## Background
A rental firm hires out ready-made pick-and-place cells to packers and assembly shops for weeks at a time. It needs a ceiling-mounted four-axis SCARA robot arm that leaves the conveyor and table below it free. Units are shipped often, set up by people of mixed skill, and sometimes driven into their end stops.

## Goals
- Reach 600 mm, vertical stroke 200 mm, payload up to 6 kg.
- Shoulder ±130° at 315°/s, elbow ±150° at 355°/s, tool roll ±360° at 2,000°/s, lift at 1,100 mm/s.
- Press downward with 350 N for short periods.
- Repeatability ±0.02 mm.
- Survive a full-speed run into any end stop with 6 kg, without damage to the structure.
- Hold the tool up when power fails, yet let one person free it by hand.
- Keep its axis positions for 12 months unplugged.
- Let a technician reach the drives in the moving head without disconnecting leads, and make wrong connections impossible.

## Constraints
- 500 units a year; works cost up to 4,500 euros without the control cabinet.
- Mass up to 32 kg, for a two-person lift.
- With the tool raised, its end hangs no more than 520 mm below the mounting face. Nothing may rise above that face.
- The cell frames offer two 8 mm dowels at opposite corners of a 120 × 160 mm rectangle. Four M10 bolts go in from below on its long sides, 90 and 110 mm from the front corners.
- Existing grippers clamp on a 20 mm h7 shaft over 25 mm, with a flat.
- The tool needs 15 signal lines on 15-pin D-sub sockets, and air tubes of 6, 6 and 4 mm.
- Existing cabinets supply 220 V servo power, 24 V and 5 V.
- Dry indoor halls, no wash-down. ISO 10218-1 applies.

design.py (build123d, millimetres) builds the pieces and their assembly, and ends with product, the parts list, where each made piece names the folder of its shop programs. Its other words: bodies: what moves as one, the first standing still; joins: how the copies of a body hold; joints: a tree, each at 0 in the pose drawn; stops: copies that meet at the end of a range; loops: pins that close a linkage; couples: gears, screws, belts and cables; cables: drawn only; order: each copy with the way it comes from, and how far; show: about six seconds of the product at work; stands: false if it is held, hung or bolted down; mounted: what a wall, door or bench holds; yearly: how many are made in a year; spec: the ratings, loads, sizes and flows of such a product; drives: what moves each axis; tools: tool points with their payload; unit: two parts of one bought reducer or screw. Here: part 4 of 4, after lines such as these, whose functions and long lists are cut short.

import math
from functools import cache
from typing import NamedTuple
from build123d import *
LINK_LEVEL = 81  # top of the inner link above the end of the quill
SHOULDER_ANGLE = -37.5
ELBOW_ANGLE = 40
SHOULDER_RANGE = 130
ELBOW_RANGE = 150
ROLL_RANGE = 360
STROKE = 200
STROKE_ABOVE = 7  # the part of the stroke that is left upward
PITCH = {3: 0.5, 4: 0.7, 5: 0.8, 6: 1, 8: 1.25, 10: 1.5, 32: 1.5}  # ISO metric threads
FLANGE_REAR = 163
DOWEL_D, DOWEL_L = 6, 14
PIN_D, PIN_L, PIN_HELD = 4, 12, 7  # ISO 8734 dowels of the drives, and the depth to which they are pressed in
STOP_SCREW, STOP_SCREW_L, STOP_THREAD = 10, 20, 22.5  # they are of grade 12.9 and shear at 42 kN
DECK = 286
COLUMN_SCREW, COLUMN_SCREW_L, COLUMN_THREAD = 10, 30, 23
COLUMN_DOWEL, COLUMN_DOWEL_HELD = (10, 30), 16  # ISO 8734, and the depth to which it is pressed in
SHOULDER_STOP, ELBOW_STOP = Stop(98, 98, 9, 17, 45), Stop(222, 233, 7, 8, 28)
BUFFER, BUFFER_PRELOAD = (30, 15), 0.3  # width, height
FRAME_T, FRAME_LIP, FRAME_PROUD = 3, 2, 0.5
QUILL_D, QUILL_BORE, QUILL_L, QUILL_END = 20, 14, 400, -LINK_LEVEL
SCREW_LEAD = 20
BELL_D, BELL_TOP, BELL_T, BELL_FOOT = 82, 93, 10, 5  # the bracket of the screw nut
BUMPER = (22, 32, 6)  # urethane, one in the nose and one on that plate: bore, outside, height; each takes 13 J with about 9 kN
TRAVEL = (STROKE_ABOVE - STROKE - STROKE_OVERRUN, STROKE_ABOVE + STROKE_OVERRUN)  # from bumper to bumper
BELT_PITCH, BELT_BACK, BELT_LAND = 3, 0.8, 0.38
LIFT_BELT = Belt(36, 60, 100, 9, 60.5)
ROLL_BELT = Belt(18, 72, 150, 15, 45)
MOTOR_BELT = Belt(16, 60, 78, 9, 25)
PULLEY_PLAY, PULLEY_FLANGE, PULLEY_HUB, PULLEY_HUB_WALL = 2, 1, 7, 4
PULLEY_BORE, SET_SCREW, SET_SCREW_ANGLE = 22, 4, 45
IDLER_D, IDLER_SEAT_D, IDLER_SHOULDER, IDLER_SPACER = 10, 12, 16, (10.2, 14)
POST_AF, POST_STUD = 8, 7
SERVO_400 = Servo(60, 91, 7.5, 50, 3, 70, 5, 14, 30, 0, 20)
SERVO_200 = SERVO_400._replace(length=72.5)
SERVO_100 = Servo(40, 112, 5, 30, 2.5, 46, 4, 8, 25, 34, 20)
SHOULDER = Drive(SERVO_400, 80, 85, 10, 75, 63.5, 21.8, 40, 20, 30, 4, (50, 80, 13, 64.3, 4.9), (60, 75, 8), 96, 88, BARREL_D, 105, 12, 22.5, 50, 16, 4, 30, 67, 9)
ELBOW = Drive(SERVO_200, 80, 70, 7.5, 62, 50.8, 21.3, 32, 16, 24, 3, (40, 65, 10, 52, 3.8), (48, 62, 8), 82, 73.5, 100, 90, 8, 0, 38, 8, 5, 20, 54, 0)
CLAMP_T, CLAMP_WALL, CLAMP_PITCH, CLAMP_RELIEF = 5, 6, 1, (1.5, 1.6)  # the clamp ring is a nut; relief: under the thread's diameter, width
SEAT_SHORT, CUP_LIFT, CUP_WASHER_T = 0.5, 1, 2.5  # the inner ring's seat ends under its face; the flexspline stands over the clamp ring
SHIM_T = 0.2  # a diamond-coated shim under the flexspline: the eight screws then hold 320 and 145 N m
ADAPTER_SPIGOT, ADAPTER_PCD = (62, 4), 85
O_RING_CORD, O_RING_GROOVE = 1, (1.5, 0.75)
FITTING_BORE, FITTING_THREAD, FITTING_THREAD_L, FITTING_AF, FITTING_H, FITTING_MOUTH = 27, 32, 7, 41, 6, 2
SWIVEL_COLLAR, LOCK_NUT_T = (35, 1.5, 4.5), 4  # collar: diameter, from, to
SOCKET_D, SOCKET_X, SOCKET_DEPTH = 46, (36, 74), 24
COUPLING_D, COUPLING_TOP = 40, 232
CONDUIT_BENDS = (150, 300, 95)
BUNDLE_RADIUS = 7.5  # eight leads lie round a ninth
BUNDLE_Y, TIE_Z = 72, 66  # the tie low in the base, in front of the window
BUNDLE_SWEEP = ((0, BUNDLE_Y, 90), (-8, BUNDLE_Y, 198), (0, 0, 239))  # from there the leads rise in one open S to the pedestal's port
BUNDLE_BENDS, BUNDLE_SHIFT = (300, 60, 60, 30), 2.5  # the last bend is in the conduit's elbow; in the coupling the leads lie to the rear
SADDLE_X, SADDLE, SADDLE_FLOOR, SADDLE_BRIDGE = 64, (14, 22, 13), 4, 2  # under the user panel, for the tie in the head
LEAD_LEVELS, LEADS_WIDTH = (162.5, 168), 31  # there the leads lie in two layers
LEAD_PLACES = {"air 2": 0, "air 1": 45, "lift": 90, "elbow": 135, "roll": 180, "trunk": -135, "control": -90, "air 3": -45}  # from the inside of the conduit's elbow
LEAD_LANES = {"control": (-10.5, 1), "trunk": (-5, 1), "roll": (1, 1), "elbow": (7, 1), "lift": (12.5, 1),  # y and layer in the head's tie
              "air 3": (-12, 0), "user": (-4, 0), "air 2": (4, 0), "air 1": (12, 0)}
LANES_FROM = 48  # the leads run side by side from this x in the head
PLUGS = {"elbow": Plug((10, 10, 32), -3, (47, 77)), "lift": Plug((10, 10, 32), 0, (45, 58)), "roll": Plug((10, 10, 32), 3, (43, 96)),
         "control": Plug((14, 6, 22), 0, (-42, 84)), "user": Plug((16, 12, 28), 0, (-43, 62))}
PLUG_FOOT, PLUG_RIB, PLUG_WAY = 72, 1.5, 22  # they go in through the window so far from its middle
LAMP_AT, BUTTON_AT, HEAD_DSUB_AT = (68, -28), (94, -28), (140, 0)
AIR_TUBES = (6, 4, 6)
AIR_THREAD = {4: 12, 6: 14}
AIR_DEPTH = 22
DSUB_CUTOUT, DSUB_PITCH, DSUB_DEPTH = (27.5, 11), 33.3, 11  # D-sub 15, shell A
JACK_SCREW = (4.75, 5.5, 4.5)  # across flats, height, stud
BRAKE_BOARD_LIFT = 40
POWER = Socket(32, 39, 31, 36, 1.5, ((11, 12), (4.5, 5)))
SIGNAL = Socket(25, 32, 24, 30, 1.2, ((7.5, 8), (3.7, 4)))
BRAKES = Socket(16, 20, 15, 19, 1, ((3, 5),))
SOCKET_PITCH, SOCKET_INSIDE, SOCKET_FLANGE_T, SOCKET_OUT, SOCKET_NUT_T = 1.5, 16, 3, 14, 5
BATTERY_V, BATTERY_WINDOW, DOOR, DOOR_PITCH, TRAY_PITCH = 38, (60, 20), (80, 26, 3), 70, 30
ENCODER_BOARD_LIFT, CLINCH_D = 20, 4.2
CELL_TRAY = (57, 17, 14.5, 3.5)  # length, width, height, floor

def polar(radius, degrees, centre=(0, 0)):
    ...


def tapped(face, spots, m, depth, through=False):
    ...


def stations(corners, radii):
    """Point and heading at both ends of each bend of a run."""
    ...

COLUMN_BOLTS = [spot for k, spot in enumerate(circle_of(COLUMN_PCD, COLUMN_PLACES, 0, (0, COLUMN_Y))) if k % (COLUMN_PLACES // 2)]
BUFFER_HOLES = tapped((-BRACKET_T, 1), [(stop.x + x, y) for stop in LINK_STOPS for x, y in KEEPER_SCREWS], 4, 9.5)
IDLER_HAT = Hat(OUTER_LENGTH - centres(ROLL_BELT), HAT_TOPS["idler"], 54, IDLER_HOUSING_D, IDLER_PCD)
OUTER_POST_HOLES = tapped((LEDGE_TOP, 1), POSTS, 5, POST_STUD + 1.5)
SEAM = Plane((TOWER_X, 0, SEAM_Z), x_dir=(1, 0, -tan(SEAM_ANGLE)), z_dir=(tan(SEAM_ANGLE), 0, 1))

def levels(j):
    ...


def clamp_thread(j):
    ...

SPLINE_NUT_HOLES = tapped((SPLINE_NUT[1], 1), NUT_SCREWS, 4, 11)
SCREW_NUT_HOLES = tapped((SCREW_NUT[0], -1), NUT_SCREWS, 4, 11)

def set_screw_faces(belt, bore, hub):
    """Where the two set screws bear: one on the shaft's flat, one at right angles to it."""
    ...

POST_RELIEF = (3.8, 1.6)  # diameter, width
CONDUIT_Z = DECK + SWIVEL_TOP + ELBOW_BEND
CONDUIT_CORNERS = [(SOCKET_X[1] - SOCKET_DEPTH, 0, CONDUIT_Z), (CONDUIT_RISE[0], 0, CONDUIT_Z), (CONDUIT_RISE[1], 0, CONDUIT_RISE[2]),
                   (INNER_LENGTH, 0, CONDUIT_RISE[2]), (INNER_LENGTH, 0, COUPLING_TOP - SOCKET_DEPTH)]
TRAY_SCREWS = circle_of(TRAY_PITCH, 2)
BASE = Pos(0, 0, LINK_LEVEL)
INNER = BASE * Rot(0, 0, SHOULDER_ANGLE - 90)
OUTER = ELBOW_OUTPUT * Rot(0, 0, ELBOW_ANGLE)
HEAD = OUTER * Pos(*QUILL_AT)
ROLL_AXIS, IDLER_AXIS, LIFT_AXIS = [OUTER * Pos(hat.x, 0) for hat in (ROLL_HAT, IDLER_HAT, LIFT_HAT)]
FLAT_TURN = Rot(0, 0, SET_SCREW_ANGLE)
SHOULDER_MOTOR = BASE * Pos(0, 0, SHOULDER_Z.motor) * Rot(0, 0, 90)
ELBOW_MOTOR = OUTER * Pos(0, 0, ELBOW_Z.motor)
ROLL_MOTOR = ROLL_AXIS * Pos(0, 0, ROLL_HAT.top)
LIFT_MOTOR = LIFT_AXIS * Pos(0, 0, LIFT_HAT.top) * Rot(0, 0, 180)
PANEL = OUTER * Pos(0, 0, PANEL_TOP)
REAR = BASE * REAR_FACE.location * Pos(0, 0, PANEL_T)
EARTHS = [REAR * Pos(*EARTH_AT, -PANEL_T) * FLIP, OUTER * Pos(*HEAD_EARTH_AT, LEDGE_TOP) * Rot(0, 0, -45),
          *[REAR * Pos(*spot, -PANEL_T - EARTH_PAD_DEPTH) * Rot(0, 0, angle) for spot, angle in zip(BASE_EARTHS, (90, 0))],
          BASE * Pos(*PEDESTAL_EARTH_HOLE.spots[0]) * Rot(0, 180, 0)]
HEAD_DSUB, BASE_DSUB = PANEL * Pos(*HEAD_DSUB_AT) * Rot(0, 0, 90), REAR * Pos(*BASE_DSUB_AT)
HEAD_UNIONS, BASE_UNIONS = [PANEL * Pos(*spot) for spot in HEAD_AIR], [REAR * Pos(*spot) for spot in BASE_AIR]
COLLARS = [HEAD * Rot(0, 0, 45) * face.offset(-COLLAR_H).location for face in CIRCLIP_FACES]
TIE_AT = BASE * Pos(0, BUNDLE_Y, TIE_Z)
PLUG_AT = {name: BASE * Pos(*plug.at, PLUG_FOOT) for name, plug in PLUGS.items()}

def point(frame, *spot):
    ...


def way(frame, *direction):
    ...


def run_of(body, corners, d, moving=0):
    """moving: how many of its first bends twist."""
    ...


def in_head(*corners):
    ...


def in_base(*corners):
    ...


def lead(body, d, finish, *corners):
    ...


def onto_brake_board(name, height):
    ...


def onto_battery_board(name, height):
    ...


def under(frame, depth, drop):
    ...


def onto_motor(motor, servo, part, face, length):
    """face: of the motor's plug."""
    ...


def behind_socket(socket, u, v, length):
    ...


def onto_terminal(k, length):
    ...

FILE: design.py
BUNDLE = stations([TIE_AT.position, *in_base(*BUNDLE_SWEEP, (0, 0, CONDUIT_Z)), *[point(INNER, *corner) for corner in CONDUIT_CORNERS[1:-1]],
                   *in_head((-BUNDLE_SHIFT, 0, COUPLING_TOP - SOCKET_DEPTH))], (*BUNDLE_BENDS, *CONDUIT_BENDS))
AT_PORT = 2 * len(BUNDLE_SWEEP) + 1  # the station at which the bundle enters the conduit's elbow
SPANS = [(b[0] - a[0]).length for a, b in zip(BUNDLE, BUNDLE[1:])]
# The leads lie straight at zero; as the robot stands, each joint has twisted its own stretch. The second one runs down the elbow's axis.
TWISTS = [angle * span / sum(spans) for angle, spans in ((SHOULDER_ANGLE, SPANS[:AT_PORT]), (-ELBOW_ANGLE, SPANS[AT_PORT:])) for span in spans]


def under_tie(name, drop):
    """A lead's place at the foot of the bundle."""
    return point(TIE_AT, *(polar(BUNDLE_RADIUS, LEAD_PLACES[name] - 90) if name in LEAD_PLACES else (0, 0)), -drop)


def long_lead(name, d, finish, source, drop, past, *onward):
    """From so far under the tie in the base, up through pedestal and conduit into the head, where it keeps its lane until so far past the tie."""
    beside, heading, carried = under_tie(name, 0) - TIE_AT.position, BUNDLE[0][1], []
    for k, ((spot, turned), twist) in enumerate(zip(BUNDLE[1:], TWISTS), 1):
        if heading.get_angle(turned) > 0.01:
            beside = beside.rotate(Axis((0, 0, 0), heading.cross(turned)), heading.get_angle(turned))
        beside, heading = beside.rotate(Axis((0, 0, 0), turned), twist), turned
        carried.append(["base" if k < AT_PORT else "conduit", list(spot + beside), list(heading)])
    (lane, layer), last = LEAD_LANES[name], Vector(carried.pop()[1])
    level = LEAD_LEVELS[layer]
    rise = run_of("base", [*source, under_tie(name, drop), under_tie(name, 0)], d)
    fall = run_of("outer link", [last, Vector(last.X, last.Y, LINK_LEVEL + level), *in_head((LANES_FROM, lane, level), (SADDLE_X + past, lane, level)), *onward], d, 2)
    return {"d": d, "finish": finish, "through": rise + carried + fall[1:]}


def plugged(name, d, finish, pigtail, rise, drop, past, *onward):
    """The pigtail from the connector plate into the top of an in-line plug, and the long lead from its foot."""
    top = [point(PLUG_AT[name], 0, 0, PLUGS[name].size[2] + z) for z in (rise, 0)]
    return [lead("base", d, finish, *pigtail, *top), long_lead(name, d, finish, under(PLUG_AT[name], 0, PLUG_FOOT - TIE_Z + drop)[::-1], drop, past, *onward)]


def air_line(k, straight, corners, drop, past, head_corners, rise):
    return long_lead(f"air {k + 1}", AIR_TUBES[k], "blue plastic", [*under(BASE_UNIONS[k], AIR_DEPTH, straight)[::-1], *in_base(*corners)], drop,
                     past, *in_head(*head_corners), *under(HEAD_UNIONS[k], AIR_DEPTH, rise))


# Supply rails, from the controller's cabinet, which holds the mains fuses. Its emergency stop first brakes all four drives under power, then cuts them
# by safe torque off; dynamic brakes short the motors whenever the drives are off, so the arm doesn't coast.
#   motor phases, 220 V: power socket (13 A a pin, nothing else in it), coded in-line plugs, each motor's power plug; 2.6 A (7.8 peak) shoulder, 1.6 A (4.7) elbow,
#     0.9 A (2.7) lift and roll; 0.75 mm2 cores with earth
#   24 V, 1 A, with a return of its own: brake socket, flat in-line plug, control lead, fuse on the brake board; lift and roll brakes (0.3 A each) from the controller's outputs
#     or the brake button; ready lamp 15 mA. With the cabinet dead, a battery pack on the brake socket feeds the button
#   5 V, 0.5 A and four data pairs, screened throughout: signal socket, battery board, then shoulder encoder, or trunk and brake board to the elbow, roll and lift encoders
#   3.6 V, 0.2 mA: lithium cell, battery board, same leads; it keeps the encoders' turn counts
#   earth, 1.5 mm2: power socket to a screw in the base, and by a second lead to the connector plate; base to pedestal; to each motor's case in its lead,
#     and from the elbow's plug to the outer link. Each terminal has a screw of its own and a serrated washer, on a face that is masked from the paint
#   user: 15 lines of 1 A from D-sub to D-sub, by an in-line plug; three air tubes, 6 bar
# The long leads have no jacket: each is a soft braided sleeve of loose, fine-stranded ETFE robot cores or screened pairs, 2 mm at most and good for 720 degrees a metre,
# greased so that they slide in the fittings. They are tied with both joints at zero. The shoulder's 130 degrees fall on the 0.25 m that hang free between the tie in the base
# and the conduit's elbow: 520 a metre if none passes that elbow. The elbow's 150 fall on the 0.45 m from there to the tie in the head: 330 a metre, or 550 if they stay
# in the last 0.27 m. Between the ties no sleeve bends under 5 diameters, and no core under 10. The leads on the connector plate can be plugged with the plate 80 mm off.
CABLES = [
    *plugged("elbow", 6, "orange rubber", [*behind_socket(POWER, -7, -3, 13)[::-1], *in_base((30, 114, 84), (34, 113, 132))], 14, 20,
             38, *in_head((115, 48, 178)), *onto_motor(ELBOW_MOTOR, SERVO_200, "power", (0, 1, 0), 44)),
    *plugged("lift", 5, "brown rubber", [*behind_socket(POWER, 0, 0, 9)[::-1], *in_base((24, 115, 77), (35, 82, 119))], 20, 19,
             9, *in_head((98, 28, 169)), *onto_motor(LIFT_MOTOR, SERVO_100, "power", (0, 0, 1), 13)),
    *plugged("roll", 5, "white rubber", [*behind_socket(POWER, -6, 6, 12)[::-1], *in_base((41, 120, 86), (37, 142, 118))], 18, 18,
             10, *in_head((99, -2, 170), (114, -37, 143)), *onto_motor(ROLL_MOTOR, SERVO_100, "power", (0, 0, 1), 25)),
    *plugged("control", 4, "grey rubber", [*behind_socket(BRAKES, 0, 0, 17)[::-1], *in_base((-54, 111, 120))], 42, 14,
             11, *in_head((79, -44, 172), (104, -31, 125)), *onto_brake_board("control", 13)),
    *plugged("user", 6, "black rubber", [*under(BASE_DSUB, DSUB_DEPTH, 8)[::-1], *in_base((1, 120, 106))], 26, 29,
             19, *in_head((153, -60, 165), (149, -10, 120)), *under(HEAD_DSUB, DSUB_DEPTH, 22)),
    long_lead("trunk", 6, "green rubber", [*onto_battery_board("trunk", 14)[::-1], *in_base((4, 99, 108), (-7, 123, 41))], 56,
              6, *in_head((156, -39, 173)), *onto_brake_board("trunk", 17)),
    air_line(0, 14, [(72, 89, 92), (24, 98, 12)], 27, 47, [(131, 15, 149)], 37),
    air_line(1, 44, [(5, 118, 38), (18, 101, 23)], 40, 48, [(124, 9, 156)], 16),
    air_line(2, 14, [(-65, 101, 103), (-43, 112, 17)], 14, 9, [(99, -45, 168)], 37),
    lead("base", 6, "orange rubber", *behind_socket(POWER, 0, -8, 56)[::-1], *in_base((10, 121, 97), (32, 85, 170)),
         *onto_motor(SHOULDER_MOTOR, SERVO_400, "power", (0, -1, 0), 26)),
    lead("base", 3, "green plastic", *behind_socket(POWER, 8, 0, 39)[::-1], *in_base((3, 104, 34), (-2, 146, 44)), *onto_terminal(2, 9)),
    lead("base", 3, "green plastic", *behind_socket(POWER, 4, 8, 12)[::-1], *in_base((-29, 139, 63)), *onto_terminal(0, 10)),
    lead("base", 3, "green plastic", *onto_terminal(3, 20)[::-1], *in_base((-50, 122, 130)), *onto_terminal(4, 20)),
    lead("base", 6, "green rubber", *behind_socket(SIGNAL, 0, 0, 14)[::-1], *onto_battery_board("controller", 35)),
    lead("base", 4, "green rubber", *onto_battery_board("shoulder encoder", 21)[::-1], *in_base((-10, 74, 102), (-62, 108, 107)),
         *onto_motor(SHOULDER_MOTOR, SERVO_400, "encoder", (0, -1, 0), 45)),
    lead("base", 2, "red plastic", *[point(REAR, -CELL_TRAY[0] / 2 - u, BATTERY_V, -12) for u in (0, 4)], *in_base((59, 141, 130), (50, 117, 130)), *onto_battery_board("battery", 13)),
    lead("outer link", 3, "green plastic", *onto_motor(ELBOW_MOTOR, SERVO_200, "power", (0, 0, -1), 3)[::-1], *in_head((42, -10, 80)), *onto_terminal(1, 9)),
    lead("outer link", 4, "green rubber", *onto_motor(ELBOW_MOTOR, SERVO_200, "encoder", (0, -1, 0), 2)[::-1], *in_head((75, 27, 140)), *onto_brake_board("elbow encoder", 19)),
    lead("outer link", 4, "green rubber", *onto_motor(ROLL_MOTOR, SERVO_100, "encoder", (0, -1, 0), 4)[::-1], *in_head((122, 24, 137)), *onto_brake_board("roll encoder", 15)),
    lead("outer link", 4, "green rubber", *onto_motor(LIFT_MOTOR, SERVO_100, "encoder", (0, -1, 0), 6)[::-1], *in_head((165, -10, 140)), *onto_brake_board("lift encoder", 15)),
    lead("outer link", 3, "grey rubber", *onto_motor(ROLL_MOTOR, SERVO_100, "brake", (0, 1, 0), 3)[::-1], *onto_brake_board("roll brake", 17)),
    lead("outer link", 3, "grey rubber", *onto_motor(LIFT_MOTOR, SERVO_100, "brake", (0, 1, 0), 4)[::-1], *in_head((166, 26, 129)), *onto_brake_board("lift brake", 14)),
    lead("outer link", 3, "black plastic", *under(PANEL * Pos(*LAMP_AT), 24, 8)[::-1], *in_head((134, -26, 127)), *onto_brake_board("lamp", 14)),
    lead("outer link", 3, "black plastic", *under(PANEL * Pos(*BUTTON_AT), 23, 6)[::-1], *in_head((101, -28, 153)), *onto_brake_board("button", 14)),
]


# ---------------------------------------------------------------- product

def thread(male, d, start, end, pitch=None):
    start, end = [(0, 0, z) if isinstance(z, (int, float)) else z for z in (start, end)]
    return {"male": male, "d": d, "pitch": pitch or PITCH[d], "from": list(start), "to": list(end)}


def threads_of(pattern):
    return [thread(False, pattern.d, spot, Vector(spot) - Vector(pattern.side) * pattern.depth) for spot in pattern.spots]


def made(folder, material, finish, **more):
    return {"folder": folder, "material": material, "finish": finish, **more}


def bought(name, material, finish, grams, *threads, **more):
    return {"bought": name, "material": material, "finish": finish, "grams": grams, **({"threads": list(threads)} if threads else {}), **more}


def standard(name, finish="blackened steel"):
    return {"bought": name, "finish": finish}


def cap_screws(count, size, finish="blackened steel"):
    return count, standard(f"ISO4762 M{size}", finish)


def button_screws(count, size):
    return count, standard(f"ISO7380 M{size}", "stainless steel")


def panel_nut(name, d, pitch, height, grams):
    return bought(name, "brass", "nickel", grams, thread(False, d, 0, -height, pitch))


def motor_parts(axis, servo, name, grams):
    """What stands still, and the rotor."""
    fixed = {f"{axis} motor stator": (1, bought(name, "aluminium", "black paint", grams[0])), f"{axis} motor encoder": (1, bought(name, "PBT", "black plastic", 60))}
    if servo.brake_l:
        fixed[f"{axis} motor brake"] = (1, bought(name, "steel", "dark grey paint", 200))
    end = [] if servo.brake_l else [thread(False, 5, -servo.shaft_l, 12 - servo.shaft_l)]
    fixed[f"{axis} motor screw"] = cap_screws(4, "4x10" if servo.brake_l else "5x16")
    return fixed, {f"{axis} motor rotor": (1, bought(name, "steel", "bright steel", grams[1], *end))}


def drive_parts(axis, j, motor, motor_grams, reducer, reducer_grams, bearing_grams):
    """The pieces of a strain wave joint: with the housing, with the rotor, with the output."""
    folder, m, z = axis.lower(), j.screw, levels(j)
    male = thread(True, clamp_thread(j), z.ring_top, z.bearing_top - SEAT_SHORT + CLAMP_RELIEF[1], CLAMP_PITCH)
    female = thread(False, clamp_thread(j), z.ring_top, z.bearing_top, CLAMP_PITCH)
    bearing = "crossed roller bearing {} x {} x {}, split outer ring".format(*j.bearing)
    fixed, rotor = motor_parts(axis, j.servo, motor, motor_grams)
    fixed |= {f"{axis} bearing flange": (1, made(f"{folder}_bearing_flange", "steel C45", "zinc steel")),
              f"{axis} flange screw": cap_screws(j.flange_screws, "4x16"),
              f"{axis} housing screw": cap_screws(8, "4x12"),
              f"{axis} seal": (1, bought("rotary shaft seal {} x {} x {}, type A, nbr".format(*j.seal), "rubber", "black rubber", 25)),
              f"{axis} flange O-ring": (1, standard(f"ORING {j.bearing[1]}x{O_RING_CORD}", "black rubber")),
              f"{axis} housing": (1, made(f"{folder}_housing", "steel C45", "blackened steel")),
              f"{axis} housing dowel": (1, PIN),
              f"{axis} bearing outer ring": (1, bought(bearing, "bearing steel", "ground steel", bearing_grams[0])),
              f"{axis} circular spline": (1, bought(reducer, "cast iron", "grey steel", reducer_grams[0])),
              f"{axis} O-ring": (2, standard(f"ORING {j.o_ring}x{O_RING_CORD}", "black rubber")),
              f"{axis} pilot O-ring": (1, standard(f"ORING {j.servo.pilot}x{O_RING_CORD}", "black rubber")),
              f"{axis} motor flange": (1, made(f"{folder}_motor_flange", "aluminium 6061-T6", "anodised aluminium")),
              f"{axis} motor flange screw": cap_screws(12, f"{m}x{25 if j.adapter_t else 35}")}
    if j.adapter_t:
        fixed |= {f"{axis} motor adapter": (1, made(f"{folder}_motor_adapter", "aluminium 6061-T6", "anodised aluminium")), f"{axis} adapter screw": cap_screws(4, "4x16"),
                  f"{axis} adapter O-ring": (1, standard(f"ORING {ADAPTER_SPIGOT[0]}x{O_RING_CORD}", "black rubber"))}
    rotor |= {f"{axis} key": (1, bought("parallel key DIN6885 A 5 x 5 x 16, steel C45", "steel", "bright steel", 3)),
              f"{axis} wave generator": (1, bought(reducer, "bearing steel", "bright steel", reducer_grams[2])),
              f"{axis} end washer": (1, bought("shaft end washer M5, 20 x 2", "steel", "blackened steel", 4.5)),
              f"{axis} end screw": cap_screws(1, "5x12")}
    output = {f"{axis} output flange": (1, made(f"{folder}_output_flange", "steel C45", "bright steel", threads=[male])),
              f"{axis} link dowel": (1, PIN),
              f"{axis} bearing inner ring": (1, bought(bearing, "bearing steel", "ground steel", bearing_grams[1])),
              f"{axis} clamp ring": (1, made(f"{folder}_clamp_ring", "steel C45", "bright steel", threads=[female])),
              f"{axis} friction shim": (1, bought(f"diamond-coated friction shim {j.boss_d} x {j.boss_bore} x {SHIM_T}, 8 holes", "steel", "nickel", 1)),
              f"{axis} flexspline": (1, bought(reducer, "alloy steel", "bright steel", reducer_grams[1])),
              f"{axis} cup washer": (1, made(f"{folder}_cup_washer", "steel C45", "bright steel")),
              f"{axis} cup screw": cap_screws(8, f"{m}x16"),
              f"{axis} link screw": cap_screws(j.link_screws, f"{j.link_screw}x20")}
    return fixed, rotor, output


def small_pulley(belt, bore, hub, grams):
    seats = [thread(False, SET_SCREW, face.origin, face.offset(PULLEY_HUB_WALL).origin) for face in set_screw_faces(belt, bore, hub)]
    return 1, bought(f"timing pulley 3GT, {belt.small} teeth, {belt.width} mm belt, bore {bore}", "aluminium 6061", "aluminium", grams, *seats)


def stock_pulley(belt, bore, grams):
    return 1, bought(f"timing pulley 3GT, {belt.large} teeth, {belt.width} mm belt, one flange, {bore}", "aluminium 6061", "aluminium", grams)


def round_socket(s, rating, grams):
    return 1, bought(f"circular panel connector M{s.thread}, {rating}, keyed", "zinc", "nickel", grams, thread(True, s.thread, 0, 1 - SOCKET_INSIDE, SOCKET_PITCH))


def socket_nut(s, grams):
    return 1, panel_nut(f"lock nut M{s.thread} x {SOCKET_PITCH}", s.thread, SOCKET_PITCH, SOCKET_NUT_T, grams)


def urethane_ring(bore, outside, height, grams):
    return bought(f"urethane rubber ring {outside} x {bore} x {height}, 90 Shore A", "rubber", "grey rubber", grams)


def urethane_block(stop, grams):
    return bought(f"urethane rubber block {stop.buffer_l} x {BUFFER[0]} x {BUFFER[1]}, 95 Shore A", "rubber", "grey rubber", grams)


def hardened_dowel(d, length, grams):
    return bought(f"hardened dowel pin {d} m6 x {length}, steel, ISO 8734", "hardened steel, 60 HRC", "ground steel", grams)


def motor_plug(coding, colour):
    return 1, bought(f"in-line plug and receptacle, 4 crimp contacts, 600 V 9 A, latched, key coding {coding}", "pa66", f"{colour} plastic", 6)


def timing_belt(belt, grams):
    return 1, bought(f"timing belt round-tooth 3 mm, {belt.width} wide, endless, {belt.teeth * BELT_PITCH} long, {belt.teeth} teeth, 3GT", "rubber", "black rubber", grams, flexible=True)


SMALL_MOTOR = "AC servo motor 220 V 100 W, 0.32 N m, 40 mm flange, 24 V brake, absolute encoder"
# Shaft and both nuts are sold as one matched unit; the spline nut and its bearing ring have a name of their own
BALL_SCREW, BALL_SPLINE = "ball screw spline 20 x 20, 400 long, with turning screw nut", "turning ball spline nut 20 with support bearing"
CONDUIT_ELBOW = "swivel conduit elbow NW 29, M32"
CONDUIT_COUPLING = "swivel conduit coupling NW 29, M32"  # both fittings hold the conduit only; the leads slide and twist in them
SMALL_WASHER = bought("small washer ISO7092 M8, 15 x 1.6", "steel", "stainless steel", 1.5)
FITTING = thread(True, FITTING_THREAD, 0, -FITTING_THREAD_L)
PIN = hardened_dowel(PIN_D, PIN_L, 1.18)
DOWEL = standard(f"ISO2338 {DOWEL_D}x{DOWEL_L}", "bright steel")
TIE = bought("cable tie 3.6 x 140, nylon, 180 N", "pa66", "natural white nylon", 0.7, flexible=True)
SHOULDER_FIXED, SHOULDER_ROTOR, SHOULDER_OUTPUT = drive_parts(
    "Shoulder", SHOULDER, "AC servo motor 220 V 400 W, 1.27 N m, 60 mm flange, shaft oil seal, absolute encoder", (800, 340),
    "strain wave reducer, cup component set 25, 80 to 1, 63 N m, keyed hub 14", (210, 84, 200), (157, 113))
ELBOW_FIXED, ELBOW_ROTOR, ELBOW_OUTPUT_PARTS = drive_parts(
    "Elbow", ELBOW, "AC servo motor 220 V 200 W, 0.64 N m, 60 mm flange, shaft oil seal, absolute encoder", (590, 250),
    "strain wave reducer, cup component set 20, 80 to 1, 34 N m, keyed hub 14", (100, 46, 125), (85, 75))
LIFT_FIXED, LIFT_ROTOR = motor_parts("Lift", SERVO_100, SMALL_MOTOR, (300, 140))
ROLL_FIXED, ROLL_ROTOR = motor_parts("Roll", SERVO_100, SMALL_MOTOR, (300, 140))

# For each body: its pieces, with their count.
PARTS = {
    "base": {
        "Base": (1, made("base", "aluminium A356", "silver paint")),
        "Pedestal": (1, made("pedestal", "aluminium A356", "silver paint")),
        "Ceiling plate": (1, made("ceiling_plate", "aluminium 6061-T6", "silver paint")),
        "Rail": (2, made("rail", "aluminium 6061-T6", "silver paint")),
        "Rail washer": (4, standard("ISO7089 M6", "stainless steel")),
        "Rail screw": cap_screws(4, "6x20", "stainless steel"),
        "Column screw": cap_screws(len(COLUMN_BOLTS), f"{COLUMN_SCREW}x{COLUMN_SCREW_L}", "zinc steel"),
        "Column dowel": (2, hardened_dowel(*COLUMN_DOWEL, 18.3)),
        "Dowel": (2, DOWEL),
        "Pedestal washer": (4, SMALL_WASHER),
        "Pedestal screw": cap_screws(4, "8x25", "stainless steel"),
        "Shoulder stop screw": cap_screws(2, f"{STOP_SCREW}x{STOP_SCREW_L}", "zinc steel"),
        "Harness anchor": (1, made("harness_anchor", "mild steel S235", "zinc steel")),
        "Anchor screw": cap_screws(2, "4x8"),
        "Cable tie": (1, TIE),
        "Elbow lead plug": motor_plug("A", "orange"),
        "Lift lead plug": motor_plug("B", "brown"),
        "Roll lead plug": motor_plug("C", "white"),
        "Control lead plug": (1, bought("flat in-line plug and receptacle, 5 crimp contacts in one row, 50 V 3 A, keyed and latched", "pa66", "grey plastic", 2.5)),
        "User lead plug": (1, bought("in-line plug and receptacle, 16 crimp contacts, 50 V 2 A, keyed and latched", "pa66", "black plastic", 7)),
        "Conduit elbow socket": (1, bought(CONDUIT_ELBOW, "PA6", "black plastic", 8, FITTING)),
        "Connector plate": (1, made("connector_plate", "mild steel S235", "silver paint")),
        "Connector plate screw": button_screws(6, "4x10"),
        "Power socket": round_socket(POWER, "16 pins and earth, 500 V 13 A", 95),
        "Power socket nut": socket_nut(POWER, 14),
        "Signal socket": round_socket(SIGNAL, "12 pins, 30 V 2 A, shielded", 50),
        "Socket nut": socket_nut(SIGNAL, 12),
        "Brake socket": round_socket(BRAKES, "5 pins, 60 V 4 A", 21),
        "Brake socket nut": socket_nut(BRAKES, 4.5),
        "User socket": (2, bought("D-sub socket, 15 pins, 1 A", "steel", "nickel", 10)),
        "User socket screw": (4, bought("D-sub jack screw M3", "brass", "nickel", 0.9, thread(True, 3, -0.5, -JACK_SCREW[2]))),
        "Large air union": (4, bought("push-in bulkhead union, 6 mm tube, M14 x 1", "brass", "nickel", 22, thread(True, AIR_THREAD[6], 0, -12, 1))),
        "Large union nut": (4, panel_nut("lock nut M14 x 1", AIR_THREAD[6], 1, 4, 3)),
        "Small air union": (2, bought("push-in bulkhead union, 4 mm tube, M12 x 1", "brass", "nickel", 17, thread(True, AIR_THREAD[4], 0, -12, 1))),
        "Small union nut": (2, panel_nut("lock nut M12 x 1", AIR_THREAD[4], 1, 4, 2.5)),
        "Earth washer": (len(EARTHS), bought("serrated lock washer DIN 6798 A, M4", "spring steel", "zinc steel", 0.14)),
        "Earth terminal": (len(EARTHS), bought("crimp ring terminal M4, 1.5 mm2", "copper", "tin", 0.8)),
        "Earth screw": button_screws(len(EARTHS), "4x8"),
        "Earth nut": (1, standard("ISO4032 M4", "stainless steel")),
        "Clinch standoff": (4, standard(f"STANDOFF M3x{ENCODER_BOARD_LIFT}", "zinc steel")),
        "Battery board": (1, made("battery_board", "FR4", "green")),
        "Battery board screw": button_screws(4, "3x6"),
        "Battery door": (1, made("battery_door", "mild steel S235", "silver paint")),
        "Door screw": button_screws(2, "3x6"),
        "Cell holder": (1, bought("battery holder 1 x AA with leads and two M3 inserts", "PP", "black plastic", 7, *threads_of(tapped((0, 1), TRAY_SCREWS, 3, CELL_TRAY[3])))),
        "Cell holder screw": button_screws(2, "3x6"),
        "Encoder cell": (1, bought("primary cell ER14505, AA, 3.6 V 2.4 Ah", "steel", "purple plastic", 19)),
        **SHOULDER_FIXED},
    "shoulder rotor": SHOULDER_ROTOR,
    "inner link": {
        "Inner link": (1, made("inner_link", "aluminium A356", "silver paint")),
        "Link lid": (1, made("link_lid", "aluminium 5052-H32", "silver paint")),
        "Lid screw": button_screws(3, "3x8"),
        "Elbow link washer": (ELBOW.link_screws, standard("ISO7089 M5", "zinc steel")),
        "Shoulder stop dog": (1, made("shoulder_stop_dog", "alloy steel 42CrMo4", "zinc steel")),
        "Shoulder buffer": (2, urethane_block(SHOULDER_STOP, 24)),
        "Shoulder keeper": (1, made("shoulder_keeper", "mild steel S235", "zinc steel")),
        "Elbow stop dog": (1, made("elbow_stop_dog", "alloy steel 42CrMo4", "zinc steel")),
        "Buffer": (2, urethane_block(ELBOW_STOP, 15)),
        "Elbow keeper": (1, made("elbow_keeper", "mild steel S235", "zinc steel")),
        "Buffer screw": (len(BUFFER_HOLES.spots), standard("ISO10642 M4x12", "zinc steel")),
        **SHOULDER_OUTPUT, **ELBOW_OUTPUT_PARTS},
    "elbow rotor": ELBOW_ROTOR,
    "outer link": {
        "Outer link": (1, made("outer_link", "aluminium A356", "silver paint", threads=threads_of(OUTER_POST_HOLES))),
        "Stop block": (1, made("stop_block", "alloy steel 42CrMo4", "zinc steel")),
        "Stop block screw": cap_screws(4, "5x16"),
        "Nose": (1, made("nose", "aluminium 6061-T6", "silver paint")),
        "Nose screw": (4, standard("ISO10642 M4x10")),
        "Nose bumper": (1, urethane_ring(*BUMPER, 3)),
        "Spline nut bearing ring": (1, bought(BALL_SPLINE, "bearing steel", "ground steel", 200)),
        "Spline nut screw": cap_screws(6, "4x10"),
        "Bell bracket": (1, made("bell_bracket", "aluminium 6061-T6", "anodised aluminium")),
        "Bell screw": cap_screws(5, "4x16"),
        "Screw nut bearing ring": (1, bought(BALL_SCREW, "bearing steel", "ground steel", 200)),
        "Bumper seat": (1, made("bumper_seat", "structural steel S355", "zinc steel")),
        "Nut bumper": (1, urethane_ring(*BUMPER, 3)),
        "Screw nut screw": cap_screws(6, "4x20"),
        "Lift motor bracket": (1, made("lift_motor_bracket", "mild steel S235", "zinc steel")),
        "Idler bracket": (1, made("idler_bracket", "mild steel S235", "zinc steel")),
        "Roll motor bracket": (1, made("roll_motor_bracket", "mild steel S235", "zinc steel")),
        "Bracket washer": (12, standard("ISO7089 M4", "zinc steel")),
        "Bracket screw": cap_screws(12, "4x12"),
        "Idler housing": (1, made("idler_housing", "aluminium 6061-T6", "anodised aluminium")),
        "Idler housing screw": cap_screws(4, "4x10"),
        "Idler bearing outer ring": (2, standard("BEARING 6000", "bright steel")),
        "Lift belt": timing_belt(LIFT_BELT, 6),
        "Roll belt": timing_belt(ROLL_BELT, 15),
        "Roll motor belt": timing_belt(MOTOR_BELT, 5),
        "Board standoff": (4, bought("brass board pillar M3, 40 high, with stud", "brass", "brass", 8.9,
                                     thread(True, 3, -0.75, -6), thread(False, 3, BRAKE_BOARD_LIFT, BRAKE_BOARD_LIFT - 6))),
        "Brake board": (1, made("brake_board", "FR4", "green")),
        "Brake board screw": button_screws(4, "3x6"),
        "Post": (4, made("post", "free-cutting steel 11SMnPb30", "zinc steel", threads=[thread(True, 5, -POST_RELIEF[1], -POST_STUD)])),
        "Cover frame": (1, made("cover_frame", "PC-ABS", "#0f5cb0 plastic")),
        "Cover": (1, made("cover", "PC-ABS", "white plastic")),
        "Cover screw": button_screws(4, "3x6"),
        "Rear cover": (1, made("rear_cover", "PC-ABS", "white plastic")),
        "Rear cover screw": button_screws(1, "3x6"),
        "Cap": (1, made("cap", "PC-ABS", "#0f5cb0 plastic")),
        "Cap screw": (3, standard("TAPPING 2.9x9.5", "zinc steel")),
        "User panel": (1, made("user_panel", "mild steel S235", "zinc steel")),  # bare metal, earthed through the posts
        "User panel screw": button_screws(4, "5x10"),
        "Tie saddle": (1, bought("screw-on cable tie saddle M4", "pa66", "natural white nylon", 3.5)),
        "Saddle screw": button_screws(1, "4x8"),
        "Head cable tie": (1, TIE),
        "Ready lamp": (1, bought("green pilot lamp M12, LED, 24 V 15 mA", "PC", "green plastic", 6, thread(True, 12, 0, -22, 1))),
        "Lamp nut": (1, panel_nut("lock nut M12 x 1, thin", 12, 1, 2.5, 1.7)),
        "Brake button": (1, bought("panel push button 12 mm, momentary, flush, 2 A", "stainless steel 304", "stainless steel", 6, thread(True, 12, 0, -12, 0.75))),
        "Button nut": (1, panel_nut("lock nut M12 x 0.75", 12, 0.75, 3, 1.1)),
        "Conduit coupling socket": (1, bought(CONDUIT_COUPLING, "PA6", "black plastic", 8, FITTING)),
        "Conduit lock nut": (1, panel_nut("lock nut M32 x 1.5", FITTING_THREAD, 1.5, LOCK_NUT_T, 20)),
        **ELBOW_FIXED, **LIFT_FIXED, **ROLL_FIXED},
    "spline nut": {
        "Spline nut": (1, bought(BALL_SPLINE, "bearing steel", "ground steel", 450, *threads_of(SPLINE_NUT_HOLES))),
        "Roll pulley": stock_pulley(ROLL_BELT, "bored and drilled for the nut", 123),
        "Roll pulley screw": cap_screws(6, "4x16")},
    "quill": {
        "Quill": (1, bought(BALL_SCREW, "bearing steel", "ground steel", 470)),
        "Collar": (2, made("collar", "stainless steel 303", "stainless steel")),
        "Collar screw": cap_screws(2, "3x10"),
        "Quill circlip": (2, bought("shaft circlip DIN 471 20 x 1.2, groove 19 x 1.3", "spring steel", "blackened spring steel", 1.3))},
    "screw nut": {
        "Screw nut": (1, bought(BALL_SCREW, "bearing steel", "ground steel", 340, *threads_of(SCREW_NUT_HOLES))),
        "Lift pulley": stock_pulley(LIFT_BELT, "bored and drilled for the nut", 40),
        "Lift pulley screw": (6, standard("ISO10642 M4x12"))},
    "lift rotor": {
        "Lift motor pulley": small_pulley(LIFT_BELT, SERVO_100.shaft, -1, 32),
        "Lift set screw": (2, standard("ISO4026 M4x4")),
        **LIFT_ROTOR},
    "idler": {
        "Idler shaft": (1, made("idler_shaft", "steel C45", "bright steel")),
        "Idler spacer": (1, made("idler_spacer", "steel C45", "bright steel")),
        "Idler pulley": stock_pulley(MOTOR_BELT, f"bore {IDLER_SEAT_D}", 76),
        "Idler pinion pulley": small_pulley(ROLL_BELT, IDLER_D, 1, 9),
        "Idler set screw": (2, standard("ISO4026 M4x4")),
        "Idler bearing inner ring": (2, standard("BEARING 6000", "bright steel")),
        "Idler washer": (1, bought("large or penny washer ISO7093 M5, 15 x 1, zinc steel", "steel", "zinc steel", 1.2)),
        "Idler end screw": cap_screws(1, "5x10")},
    "roll rotor": {
        "Roll motor pulley": small_pulley(MOTOR_BELT, SERVO_100.shaft, 1, 7),
        "Roll set screw": (2, standard("ISO4026 M4x4")),
        **ROLL_ROTOR},
    "conduit": {  # a corrugated hose that bends; it is drawn smooth and stiff, and swings with the inner link on its two swivels
        "Conduit": (1, bought("flexible polyamide conduit NW 29", "PA6", "black plastic", 45)),
        "Conduit elbow": (1, bought(CONDUIT_ELBOW, "PA6", "black plastic", 60)),
        "Conduit coupling": (1, bought(CONDUIT_COUPLING, "PA6", "black plastic", 32))},
}
COUNTS = {name: count for parts in PARTS.values() for name, (count, _) in parts.items()}


def copies(*names):
    """All copies of a piece; a name with a number is that one copy, and one with @ a group."""
    return [copy for name in names for copy in ([f"{name}-{k + 1}" for k in range(COUNTS[name])] if name in COUNTS else [name])]


def some(name, first, last):
    return copies(name)[first - 1:last]


HEAD_PORTS = ["User socket-2", *some("User socket screw", 3, 4), *some("Large air union", 3, 4), *some("Large union nut", 3, 4), "Small air union-2", "Small union nut-2",
              "Earth washer-2", "Earth terminal-2", "Earth screw-2"]
BODIES = {body: [copy for copy in copies(*parts) if copy not in HEAD_PORTS] for body, parts in PARTS.items()}
BODIES["outer link"] += HEAD_PORTS
ABOVE, BELOW, OUTSIDE, INSIDE = [0, 0, 1], [0, 0, -1], [0, 1, 0], [0, -1, 0]


def put(side, travel, *names):
    return {"put": copies(*names), "from": side, "travel": travel}


def group(name, first, *steps):
    return {"group": name, "steps": [{"put": copies(*first)}, *steps]}


def gear_steps(axis):
    return [group(f"{axis} seal flange", [f"{axis} bearing flange"], put(BELOW, 15, f"{axis} seal"), put(ABOVE, 10, f"{axis} flange O-ring")),
            group(f"{axis} housing", [f"{axis} housing"], put(BELOW, 15, f"{axis} housing dowel")),
            group(f"{axis} gear", [f"{axis} output flange"], put(BELOW, 15, f"{axis} link dowel"),
                  put(ABOVE, 30, f"{axis} bearing inner ring", f"{axis} bearing outer ring"), put(ABOVE, 20, f"{axis} clamp ring"),
                  put(ABOVE, 20, f"{axis} friction shim"), put(ABOVE, 20, f"{axis} flexspline"),
                  put(ABOVE, 40, f"{axis} cup washer"), put(ABOVE, 60, f"{axis} cup screw"), put(ABOVE, 75, f"@{axis} housing"),
                  put(BELOW, 30, f"@{axis} seal flange"), put(BELOW, 25, f"{axis} housing screw"), put(ABOVE, 20, f"{axis} O-ring-1"),
                  put(ABOVE, 20, f"{axis} circular spline"), put(ABOVE, 20, f"{axis} O-ring-2"),
                  put(ABOVE, 20, f"{axis} motor flange"), put(ABOVE, 45, f"{axis} motor flange screw"))]


def wave_generator_steps(axis):
    return [put(BELOW, 40, f"{axis} wave generator"), put(BELOW, 10, f"{axis} end washer"), put(BELOW, 20, f"{axis} end screw")]


def set_screw_steps(axis, name):
    return [put(way(axis * FLAT_TURN, *polar(1, angle), 0), 8, f"{name}-{k}") for k, angle in ((1, 0), (2, -90))]


def small_motor_group(axis, frame, pulley):
    return group(f"{axis} motor", [f"{axis} motor {part}" for part in ("stator", "rotor", "brake", "encoder")],
                 put(BELOW, 40, f"{axis} motor bracket"), put(ABOVE, 120, f"{axis} motor screw"), put(BELOW, 50, pulley), *set_screw_steps(frame, f"{axis} set screw"))


def ports(side, back, k):
    """The D-sub and the air unions of the base (k = 1) or of the head (k = 2)."""
    return [put(side, 30, f"User socket-{k}", *some("Large air union", 2 * k - 1, 2 * k), f"Small air union-{k}"), put(side, 15, *some("User socket screw", 2 * k - 1, 2 * k)),
            put(back, 30, *some("Large union nut", 2 * k - 1, 2 * k), f"Small union nut-{k}")]


def earth_steps(side, *numbers):
    return [put(side, 40, *[f"Earth {part}-{k}" for k in numbers]) for part in ("washer", "terminal", "screw")]


def plug_step(name):
    x, y = PLUGS[name].at
    return {"put": [f"{name.capitalize()} lead plug-1"], "path": [[math.copysign(PLUG_WAY, x) - x, 0, 0], [0, FLANGE_REAR + 20 - y, 0]]}


def bracket_screws(k):
    return [put(ABOVE, 20, *some("Bracket washer", 4 * k - 3, 4 * k)), put(ABOVE, 30, *some("Bracket screw", 4 * k - 3, 4 * k))]


# The screws of drives, pulleys, collars and stops and the clamp rings go in with threadlocker, and gears, nuts, seals and stop dogs with grease; the steps leave that out
# The screw nut never leaves the quill. The spline nut keeps its balls in retainers, and takes the quill by the lead-in of its tracks.
# The belts are endless: each is hung on its pulleys as these go in
# The harness is made on the bench: its leads are drawn through conduit and fittings, then get their plugs and are tied to the user panel, untwisted with the conduit straight behind it.
# On the robot it drops through the pedestal's port, and is tied to its anchor with shoulder and elbow pinned at zero. It is plugged in before the connector plate and the covers go on.
ORDER = [
    *gear_steps("Shoulder"),

    group("Shoulder motor", ["Shoulder motor stator", "Shoulder motor rotor", "Shoulder motor encoder"], put(OUTSIDE, 10, "Shoulder key"), put(BELOW, 40, "Shoulder pilot O-ring"),
          put(BELOW, 40, "Shoulder motor adapter"), put(ABOVE, 100, "Shoulder motor screw"), put(BELOW, 30, "Shoulder adapter O-ring"), *wave_generator_steps("Shoulder")),
    group("Shoulder drive", ["@Shoulder gear"], put(ABOVE, 40, "@Shoulder motor"), put(ABOVE, 110, "Shoulder adapter screw")),
    *gear_steps("Elbow"),
    group("Elbow motor", ["Elbow motor stator", "Elbow motor rotor", "Elbow motor encoder"], put(way(OUTER, 0, 1, 0), 10, "Elbow key"),
          put(BELOW, 40, "Elbow pilot O-ring"), *wave_generator_steps("Elbow")),
    group("Elbow drive", ["@Elbow gear"], put(ABOVE, 50, "@Elbow motor"), put(ABOVE, 85, "Elbow motor screw")),
    group("Bell", ["Bell bracket"], put(ABOVE, 200, "Quill", "Screw nut", "Screw nut bearing ring"), put(ABOVE, 225, "Bumper seat"), put(ABOVE, 25, "Screw nut screw"),
          put(BELOW, 160, "Lift pulley"), put(BELOW, 50, "Lift pulley screw"), put(ABOVE, 225, "Nut bumper"),
          put(ABOVE, 25, "Collar-2"), put(ABOVE, 10, "Quill circlip-2"), put(way(COLLARS[1], 0, 1, 0), 20, "Collar screw-2")),
    small_motor_group("Lift", LIFT_AXIS, "Lift motor pulley"),
    small_motor_group("Roll", ROLL_AXIS, "Roll motor pulley"),
    group("Idler shaft", ["Idler shaft"], put(BELOW, 20, "Idler pulley"), put(ABOVE, 65, "Idler pinion pulley"), *set_screw_steps(IDLER_AXIS, "Idler set screw")),
    group("Idler", ["Idler housing"], put(BELOW, 15, "Idler bearing outer ring-1", "Idler bearing inner ring-1"), put(ABOVE, 25, "Idler spacer"),
          put(ABOVE, 15, "Idler bearing outer ring-2", "Idler bearing inner ring-2"),
          put(BELOW, 20, "Idler bracket"), put(ABOVE, 30, "Idler housing screw"), put(BELOW, 75, "@Idler shaft"), put(ABOVE, 10, "Idler washer"), put(ABOVE, 20, "Idler end screw"),
          put(ABOVE, 35, "Board standoff")),
    group("Cover", ["Cover"], put(way(OUTER, *SEAM.z_dir), 30, "Cap"), put(way(OUTER, *-SEAM.z_dir), 30, "Cap screw")),
    group("User panel", ["User panel"], *ports(ABOVE, BELOW, 2), put(ABOVE, 30, "Ready lamp"), put(ABOVE, 30, "Brake button"), put(BELOW, 30, "Lamp nut", "Button nut"),
          put(BELOW, 20, "Tie saddle"), put(BELOW, 25, "Saddle screw"), put(ABOVE, 20, "Conduit coupling socket", "Conduit coupling"), put(BELOW, 15, "Conduit lock nut")),
    group("Conduit", ["Conduit"], put(way(INNER, -1, 0, 0), 35, "Conduit elbow", "Conduit elbow socket")),
    group("Harness", ["@User panel"], put(ABOVE, 35, "@Conduit"), {"put": ["Head cable tie-1"], "in_place": "tied"}),
    group("Head", ["Outer link"], put(ABOVE, 55, "Stop block"), put(ABOVE, 35, "Stop block screw"),
          put(BELOW, 170, "@Elbow drive"), put(BELOW, 30, "Elbow flange screw"), *earth_steps(ABOVE, 2),
          put(ABOVE, 90, "Nose"), put(ABOVE, 35, "Nose screw"), put(BELOW, 20, "Nose bumper"),
          put(ABOVE, 75, "Spline nut", "Spline nut bearing ring"), put(ABOVE, 35, "Spline nut screw"), put(ABOVE, 20, "Roll pulley"), put(ABOVE, 30, "Roll pulley screw"),
          put(ABOVE, 40, "@Idler"), {"put": ["Roll belt-1"], "in_place": "wound"}, put(ABOVE, 140, "@Roll motor"), {"put": ["Roll motor belt-1"], "in_place": "wound"},
          put(ABOVE, 145, "@Bell"), put(ABOVE, 90, "Bell screw"), put(BELOW, 50, "Collar-1"), put(BELOW, 40, "Quill circlip-1"), put(way(COLLARS[0], 0, 1, 0), 20, "Collar screw-1"),
          *bracket_screws(2), *bracket_screws(1), put(ABOVE, 40, "@Lift motor"), {"put": ["Lift belt-1"], "in_place": "wound"}, *bracket_screws(3),
          put(ABOVE, 20, "Brake board"), put(ABOVE, 15, "Brake board screw"), put(ABOVE, 40, "Post"), put(ABOVE, 290, "Cover frame")),
    group("Shoulder stop", ["Shoulder stop dog"], put(BELOW, 25, "Shoulder buffer")),
    group("Elbow stop", ["Elbow stop dog"], put(BELOW, 25, "Buffer")),
    group("Inner link", ["Inner link"], put(ABOVE, 30, "@Shoulder stop"), put(ABOVE, 30, "@Elbow stop"), put(ABOVE, 20, "Shoulder keeper", "Elbow keeper"), put(ABOVE, 25, "Buffer screw")),
    group("Pedestal", ["Pedestal"], put(ABOVE, 20, "Column dowel"), put(BELOW, 15, "Harness anchor"), put(BELOW, 45, "Anchor screw"), *earth_steps(BELOW, 5)),
    group("Ceiling plate", ["Ceiling plate"], put(BELOW, 15, "Rail"), put(BELOW, 10, "Rail washer"), put(BELOW, 30, "Rail screw")),
    group("Connector plate", ["Connector plate"], put(OUTSIDE, 25, "Clinch standoff"), put(OUTSIDE, 25, "Power socket", "Signal socket", "Brake socket"),
          put(INSIDE, 25, "Power socket nut", "Socket nut", "Brake socket nut"), *ports(OUTSIDE, INSIDE, 1),
          *earth_steps(INSIDE, 1), put(OUTSIDE, 15, "Earth nut"), put(INSIDE, 15, "Battery board"), put(INSIDE, 15, "Battery board screw")),
    group("Battery door", ["Battery door"], put(INSIDE, 10, "Cell holder"), put(OUTSIDE, 15, "Cell holder screw"), put(INSIDE, 20, "Encoder cell")),
    {"put": ["Base-1"]},
    put(BELOW, 190, "@Shoulder drive"), put(BELOW, 30, "Shoulder flange screw"), put(BELOW, 30, "Shoulder stop screw"),
    put(ABOVE, 20, "Dowel"), put(ABOVE, 135, "@Pedestal"), put(BELOW, 20, "Pedestal washer"), put(BELOW, 40, "Pedestal screw"),
    put(BELOW, 30, "@Inner link"), put(BELOW, 65, "Shoulder link screw"), put(BELOW, 20, "Link lid"), put(BELOW, 25, "Lid screw"),
    put(ABOVE, 30, "@Head"), put(BELOW, 45, "Elbow link washer"), put(BELOW, 65, "Elbow link screw"),
    put(ABOVE, 110, "@Harness"), put(ABOVE, 20, "User panel screw"), {"put": ["Cable tie-1"], "in_place": "tied"},
    *earth_steps(OUTSIDE, 3, 4), *[plug_step(name) for name in ("user", "control", "lift", "elbow", "roll")],
    put(OUTSIDE, 35, "@Connector plate"), put(OUTSIDE, 20, "Connector plate screw"), put(OUTSIDE, 30, "@Battery door"), put(OUTSIDE, 15, "Door screw"),
    {"put": ["Rear cover-1"], "path": [[0, 0, FRAME_T + 1], way(OUTER, -50, 0, 0)]}, put(ABOVE, 15, "Rear cover screw"), put(ABOVE, 290, "@Cover"), put(ABOVE, 15, "Cover screw"),
    put(ABOVE, 20, "@Ceiling plate"), put(ABOVE, 30, "Column screw"),
]


def hinge(name, on_body, frame, *limits, moves=None):
    return {"name": name, "type": "hinge", "on": on_body, "moves": moves or name, "at": list(frame.position), "axis": ABOVE, **({"range": list(limits)} if limits else {})}


TOOL = list(point(HEAD, 0, 0, QUILL_END))
DOWN_STROKE = STROKE_ABOVE - STROKE

product = {
    "name": "Ceiling-mounted SCARA robot, 600 mm, 6 kg",
    "yearly": 500,
    "pieces": {name: entry for parts in PARTS.values() for name, (_, entry) in parts.items()},
    "bodies": BODIES,
    "joins": [["Idler shaft-1", "Idler pulley-1", "press"], ["Cable tie-1", "Harness anchor-1", "tie"], ["Head cable tie-1", "Tie saddle-1", "tie"],
              *[[f"{axis} seal-1", f"{axis} bearing flange-1", "press"] for axis in ("Shoulder", "Elbow")],
              *[[copy, f"{axis} stop dog-1", "glue"] for axis, name in (("Shoulder", "Shoulder buffer"), ("Elbow", "Buffer")) for copy in copies(name)],
              ["Nose bumper-1", "Nose-1", "glue"], ["Nut bumper-1", "Bumper seat-1", "glue"], *[[copy, "Quill-1", "snap"] for copy in copies("Quill circlip")],
              *[[copy, "Base-1", "press"] for copy in copies("Dowel")], *[[copy, "Pedestal-1", "press"] for copy in copies("Column dowel")],
              *[[f"{axis} {dowel} dowel-1", f"{axis} {piece}-1", "press"] for axis in ("Shoulder", "Elbow") for dowel, piece in (("housing", "housing"), ("link", "output flange"))],
              *[[copy, "Connector plate-1", "press"] for copy in copies("Clinch standoff")],  # clinched: the sheet flows into a groove under their heads
              *[[copy, "Idler housing-1", "press"] for copy in copies("Idler bearing outer ring")],  # a light J7 seat; the web between them takes the thrust
              *[[copy, "Quill-1", "clamp"] for copy in copies("Collar")],
              *[["Conduit-1", copy, "snap"] for copy in copies("Conduit elbow", "Conduit coupling")], ["Encoder cell-1", "Cell holder-1", "snap"]],
    "joints": [hinge("shoulder", "base", BASE, -SHOULDER_RANGE - SHOULDER_ANGLE, SHOULDER_RANGE - SHOULDER_ANGLE, moves="inner link"),
               hinge("elbow", "inner link", OUTER, -ELBOW_RANGE - ELBOW_ANGLE, ELBOW_RANGE - ELBOW_ANGLE, moves="outer link"),
               hinge("roll", "outer link", HEAD, -ROLL_RANGE, ROLL_RANGE, moves="spline nut"),
               {"name": "lift", "type": "slide", "on": "spline nut", "moves": "quill", "at": list(HEAD.position), "axis": ABOVE, "range": list(TRAVEL)},
               hinge("shoulder rotor", "base", SHOULDER_MOTOR), hinge("elbow rotor", "outer link", ELBOW_MOTOR),
               hinge("screw nut", "outer link", HEAD * Pos(0, 0, BELL_TOP)), hinge("lift rotor", "outer link", LIFT_MOTOR),
               hinge("idler", "outer link", IDLER_AXIS * Pos(0, 0, IDLER_HAT.top)), hinge("roll rotor", "outer link", ROLL_MOTOR),
               hinge("conduit", "base", BASE * Pos(0, 0, DECK))],
    # Shoulder and elbow end at the controller's limits; their stop dogs stand a little further on. The lift's range is from bumper to bumper, and the controller uses STROKE of it.
    "stops": [{"joint": "lift", "at": TRAVEL[1], "between": ["Collar-1", "Nose bumper-1"]}, {"joint": "lift", "at": TRAVEL[0], "between": ["Collar-2", "Nut bumper-1"]}],
    "loops": [{"between": ["conduit", "outer link"], "at": list(PANEL.position), "axis": ABOVE}],
    "couples": [{"follows": "shoulder rotor", "drive": "shoulder", "ratio": -SHOULDER.ratio, "between": ["Shoulder wave generator-1", "Shoulder flexspline-1"], "unit": True},
                {"follows": "elbow rotor", "drive": "elbow", "ratio": ELBOW.ratio, "between": ["Elbow wave generator-1", "Elbow flexspline-1"], "unit": True},
                # The screw nut and its motor also turn along with the roll, or the quill would climb; a couple has one driver
                {"follows": "screw nut", "drive": "lift", "ratio": -360 / SCREW_LEAD, "between": ["Screw nut-1", "Quill-1"], "unit": True},
                {"follows": "lift rotor", "drive": "screw nut", "between": ["Lift motor pulley-1", "Lift pulley-1"], "belt": "Lift belt-1"},
                {"follows": "idler", "drive": "roll", "between": ["Idler pinion pulley-1", "Roll pulley-1"], "belt": "Roll belt-1"},
                {"follows": "roll rotor", "drive": "idler", "between": ["Roll motor pulley-1", "Idler pulley-1"], "belt": "Roll motor belt-1"}],
    "drives": [{"joint": "shoulder", "by": ["Shoulder motor stator-1", "Shoulder motor rotor-1"], "rated": 63, "peak": 137, "speed": 315, "brake": False},
               {"joint": "elbow", "by": ["Elbow motor stator-1", "Elbow motor rotor-1"], "rated": 34, "peak": 74, "speed": 355, "brake": False},
               {"joint": "lift", "by": ["Lift motor stator-1", "Lift motor rotor-1"], "rated": 150, "peak": 350, "speed": 1100, "brake": True, "with": "roll"},
               {"joint": "roll", "by": ["Roll motor stator-1", "Roll motor rotor-1"], "rated": 4.3, "peak": 12, "speed": 2000, "brake": True}],
    "tools": [{"on": "Quill-1", "at": TOOL, "payload_kg": 6}],
    "cables": CABLES,
    "order": ORDER,
    "show": [{"move": {"shoulder": -30, "elbow": -85}, "seconds": 1},
             {"move": {"lift": DOWN_STROKE}, "seconds": 0.5},
             {"move": {"lift": 0}, "seconds": 0.5},
             {"move": {"shoulder": 105, "elbow": 70, "roll": 360}, "seconds": 1.6},
             {"move": {"lift": DOWN_STROKE}, "seconds": 0.5},
             {"move": {"lift": 0}, "seconds": 0.5},
             {"move": {"shoulder": 0, "elbow": 0, "roll": 0}, "seconds": 1.4}],
    "stands": False,
    "mounted": ["Ceiling plate-1"],
    "spec": {"grams": 25000,
             "loads": [{"on": "Quill-1", "newtons": 350, "way": ABOVE, "at": TOOL}]},
}
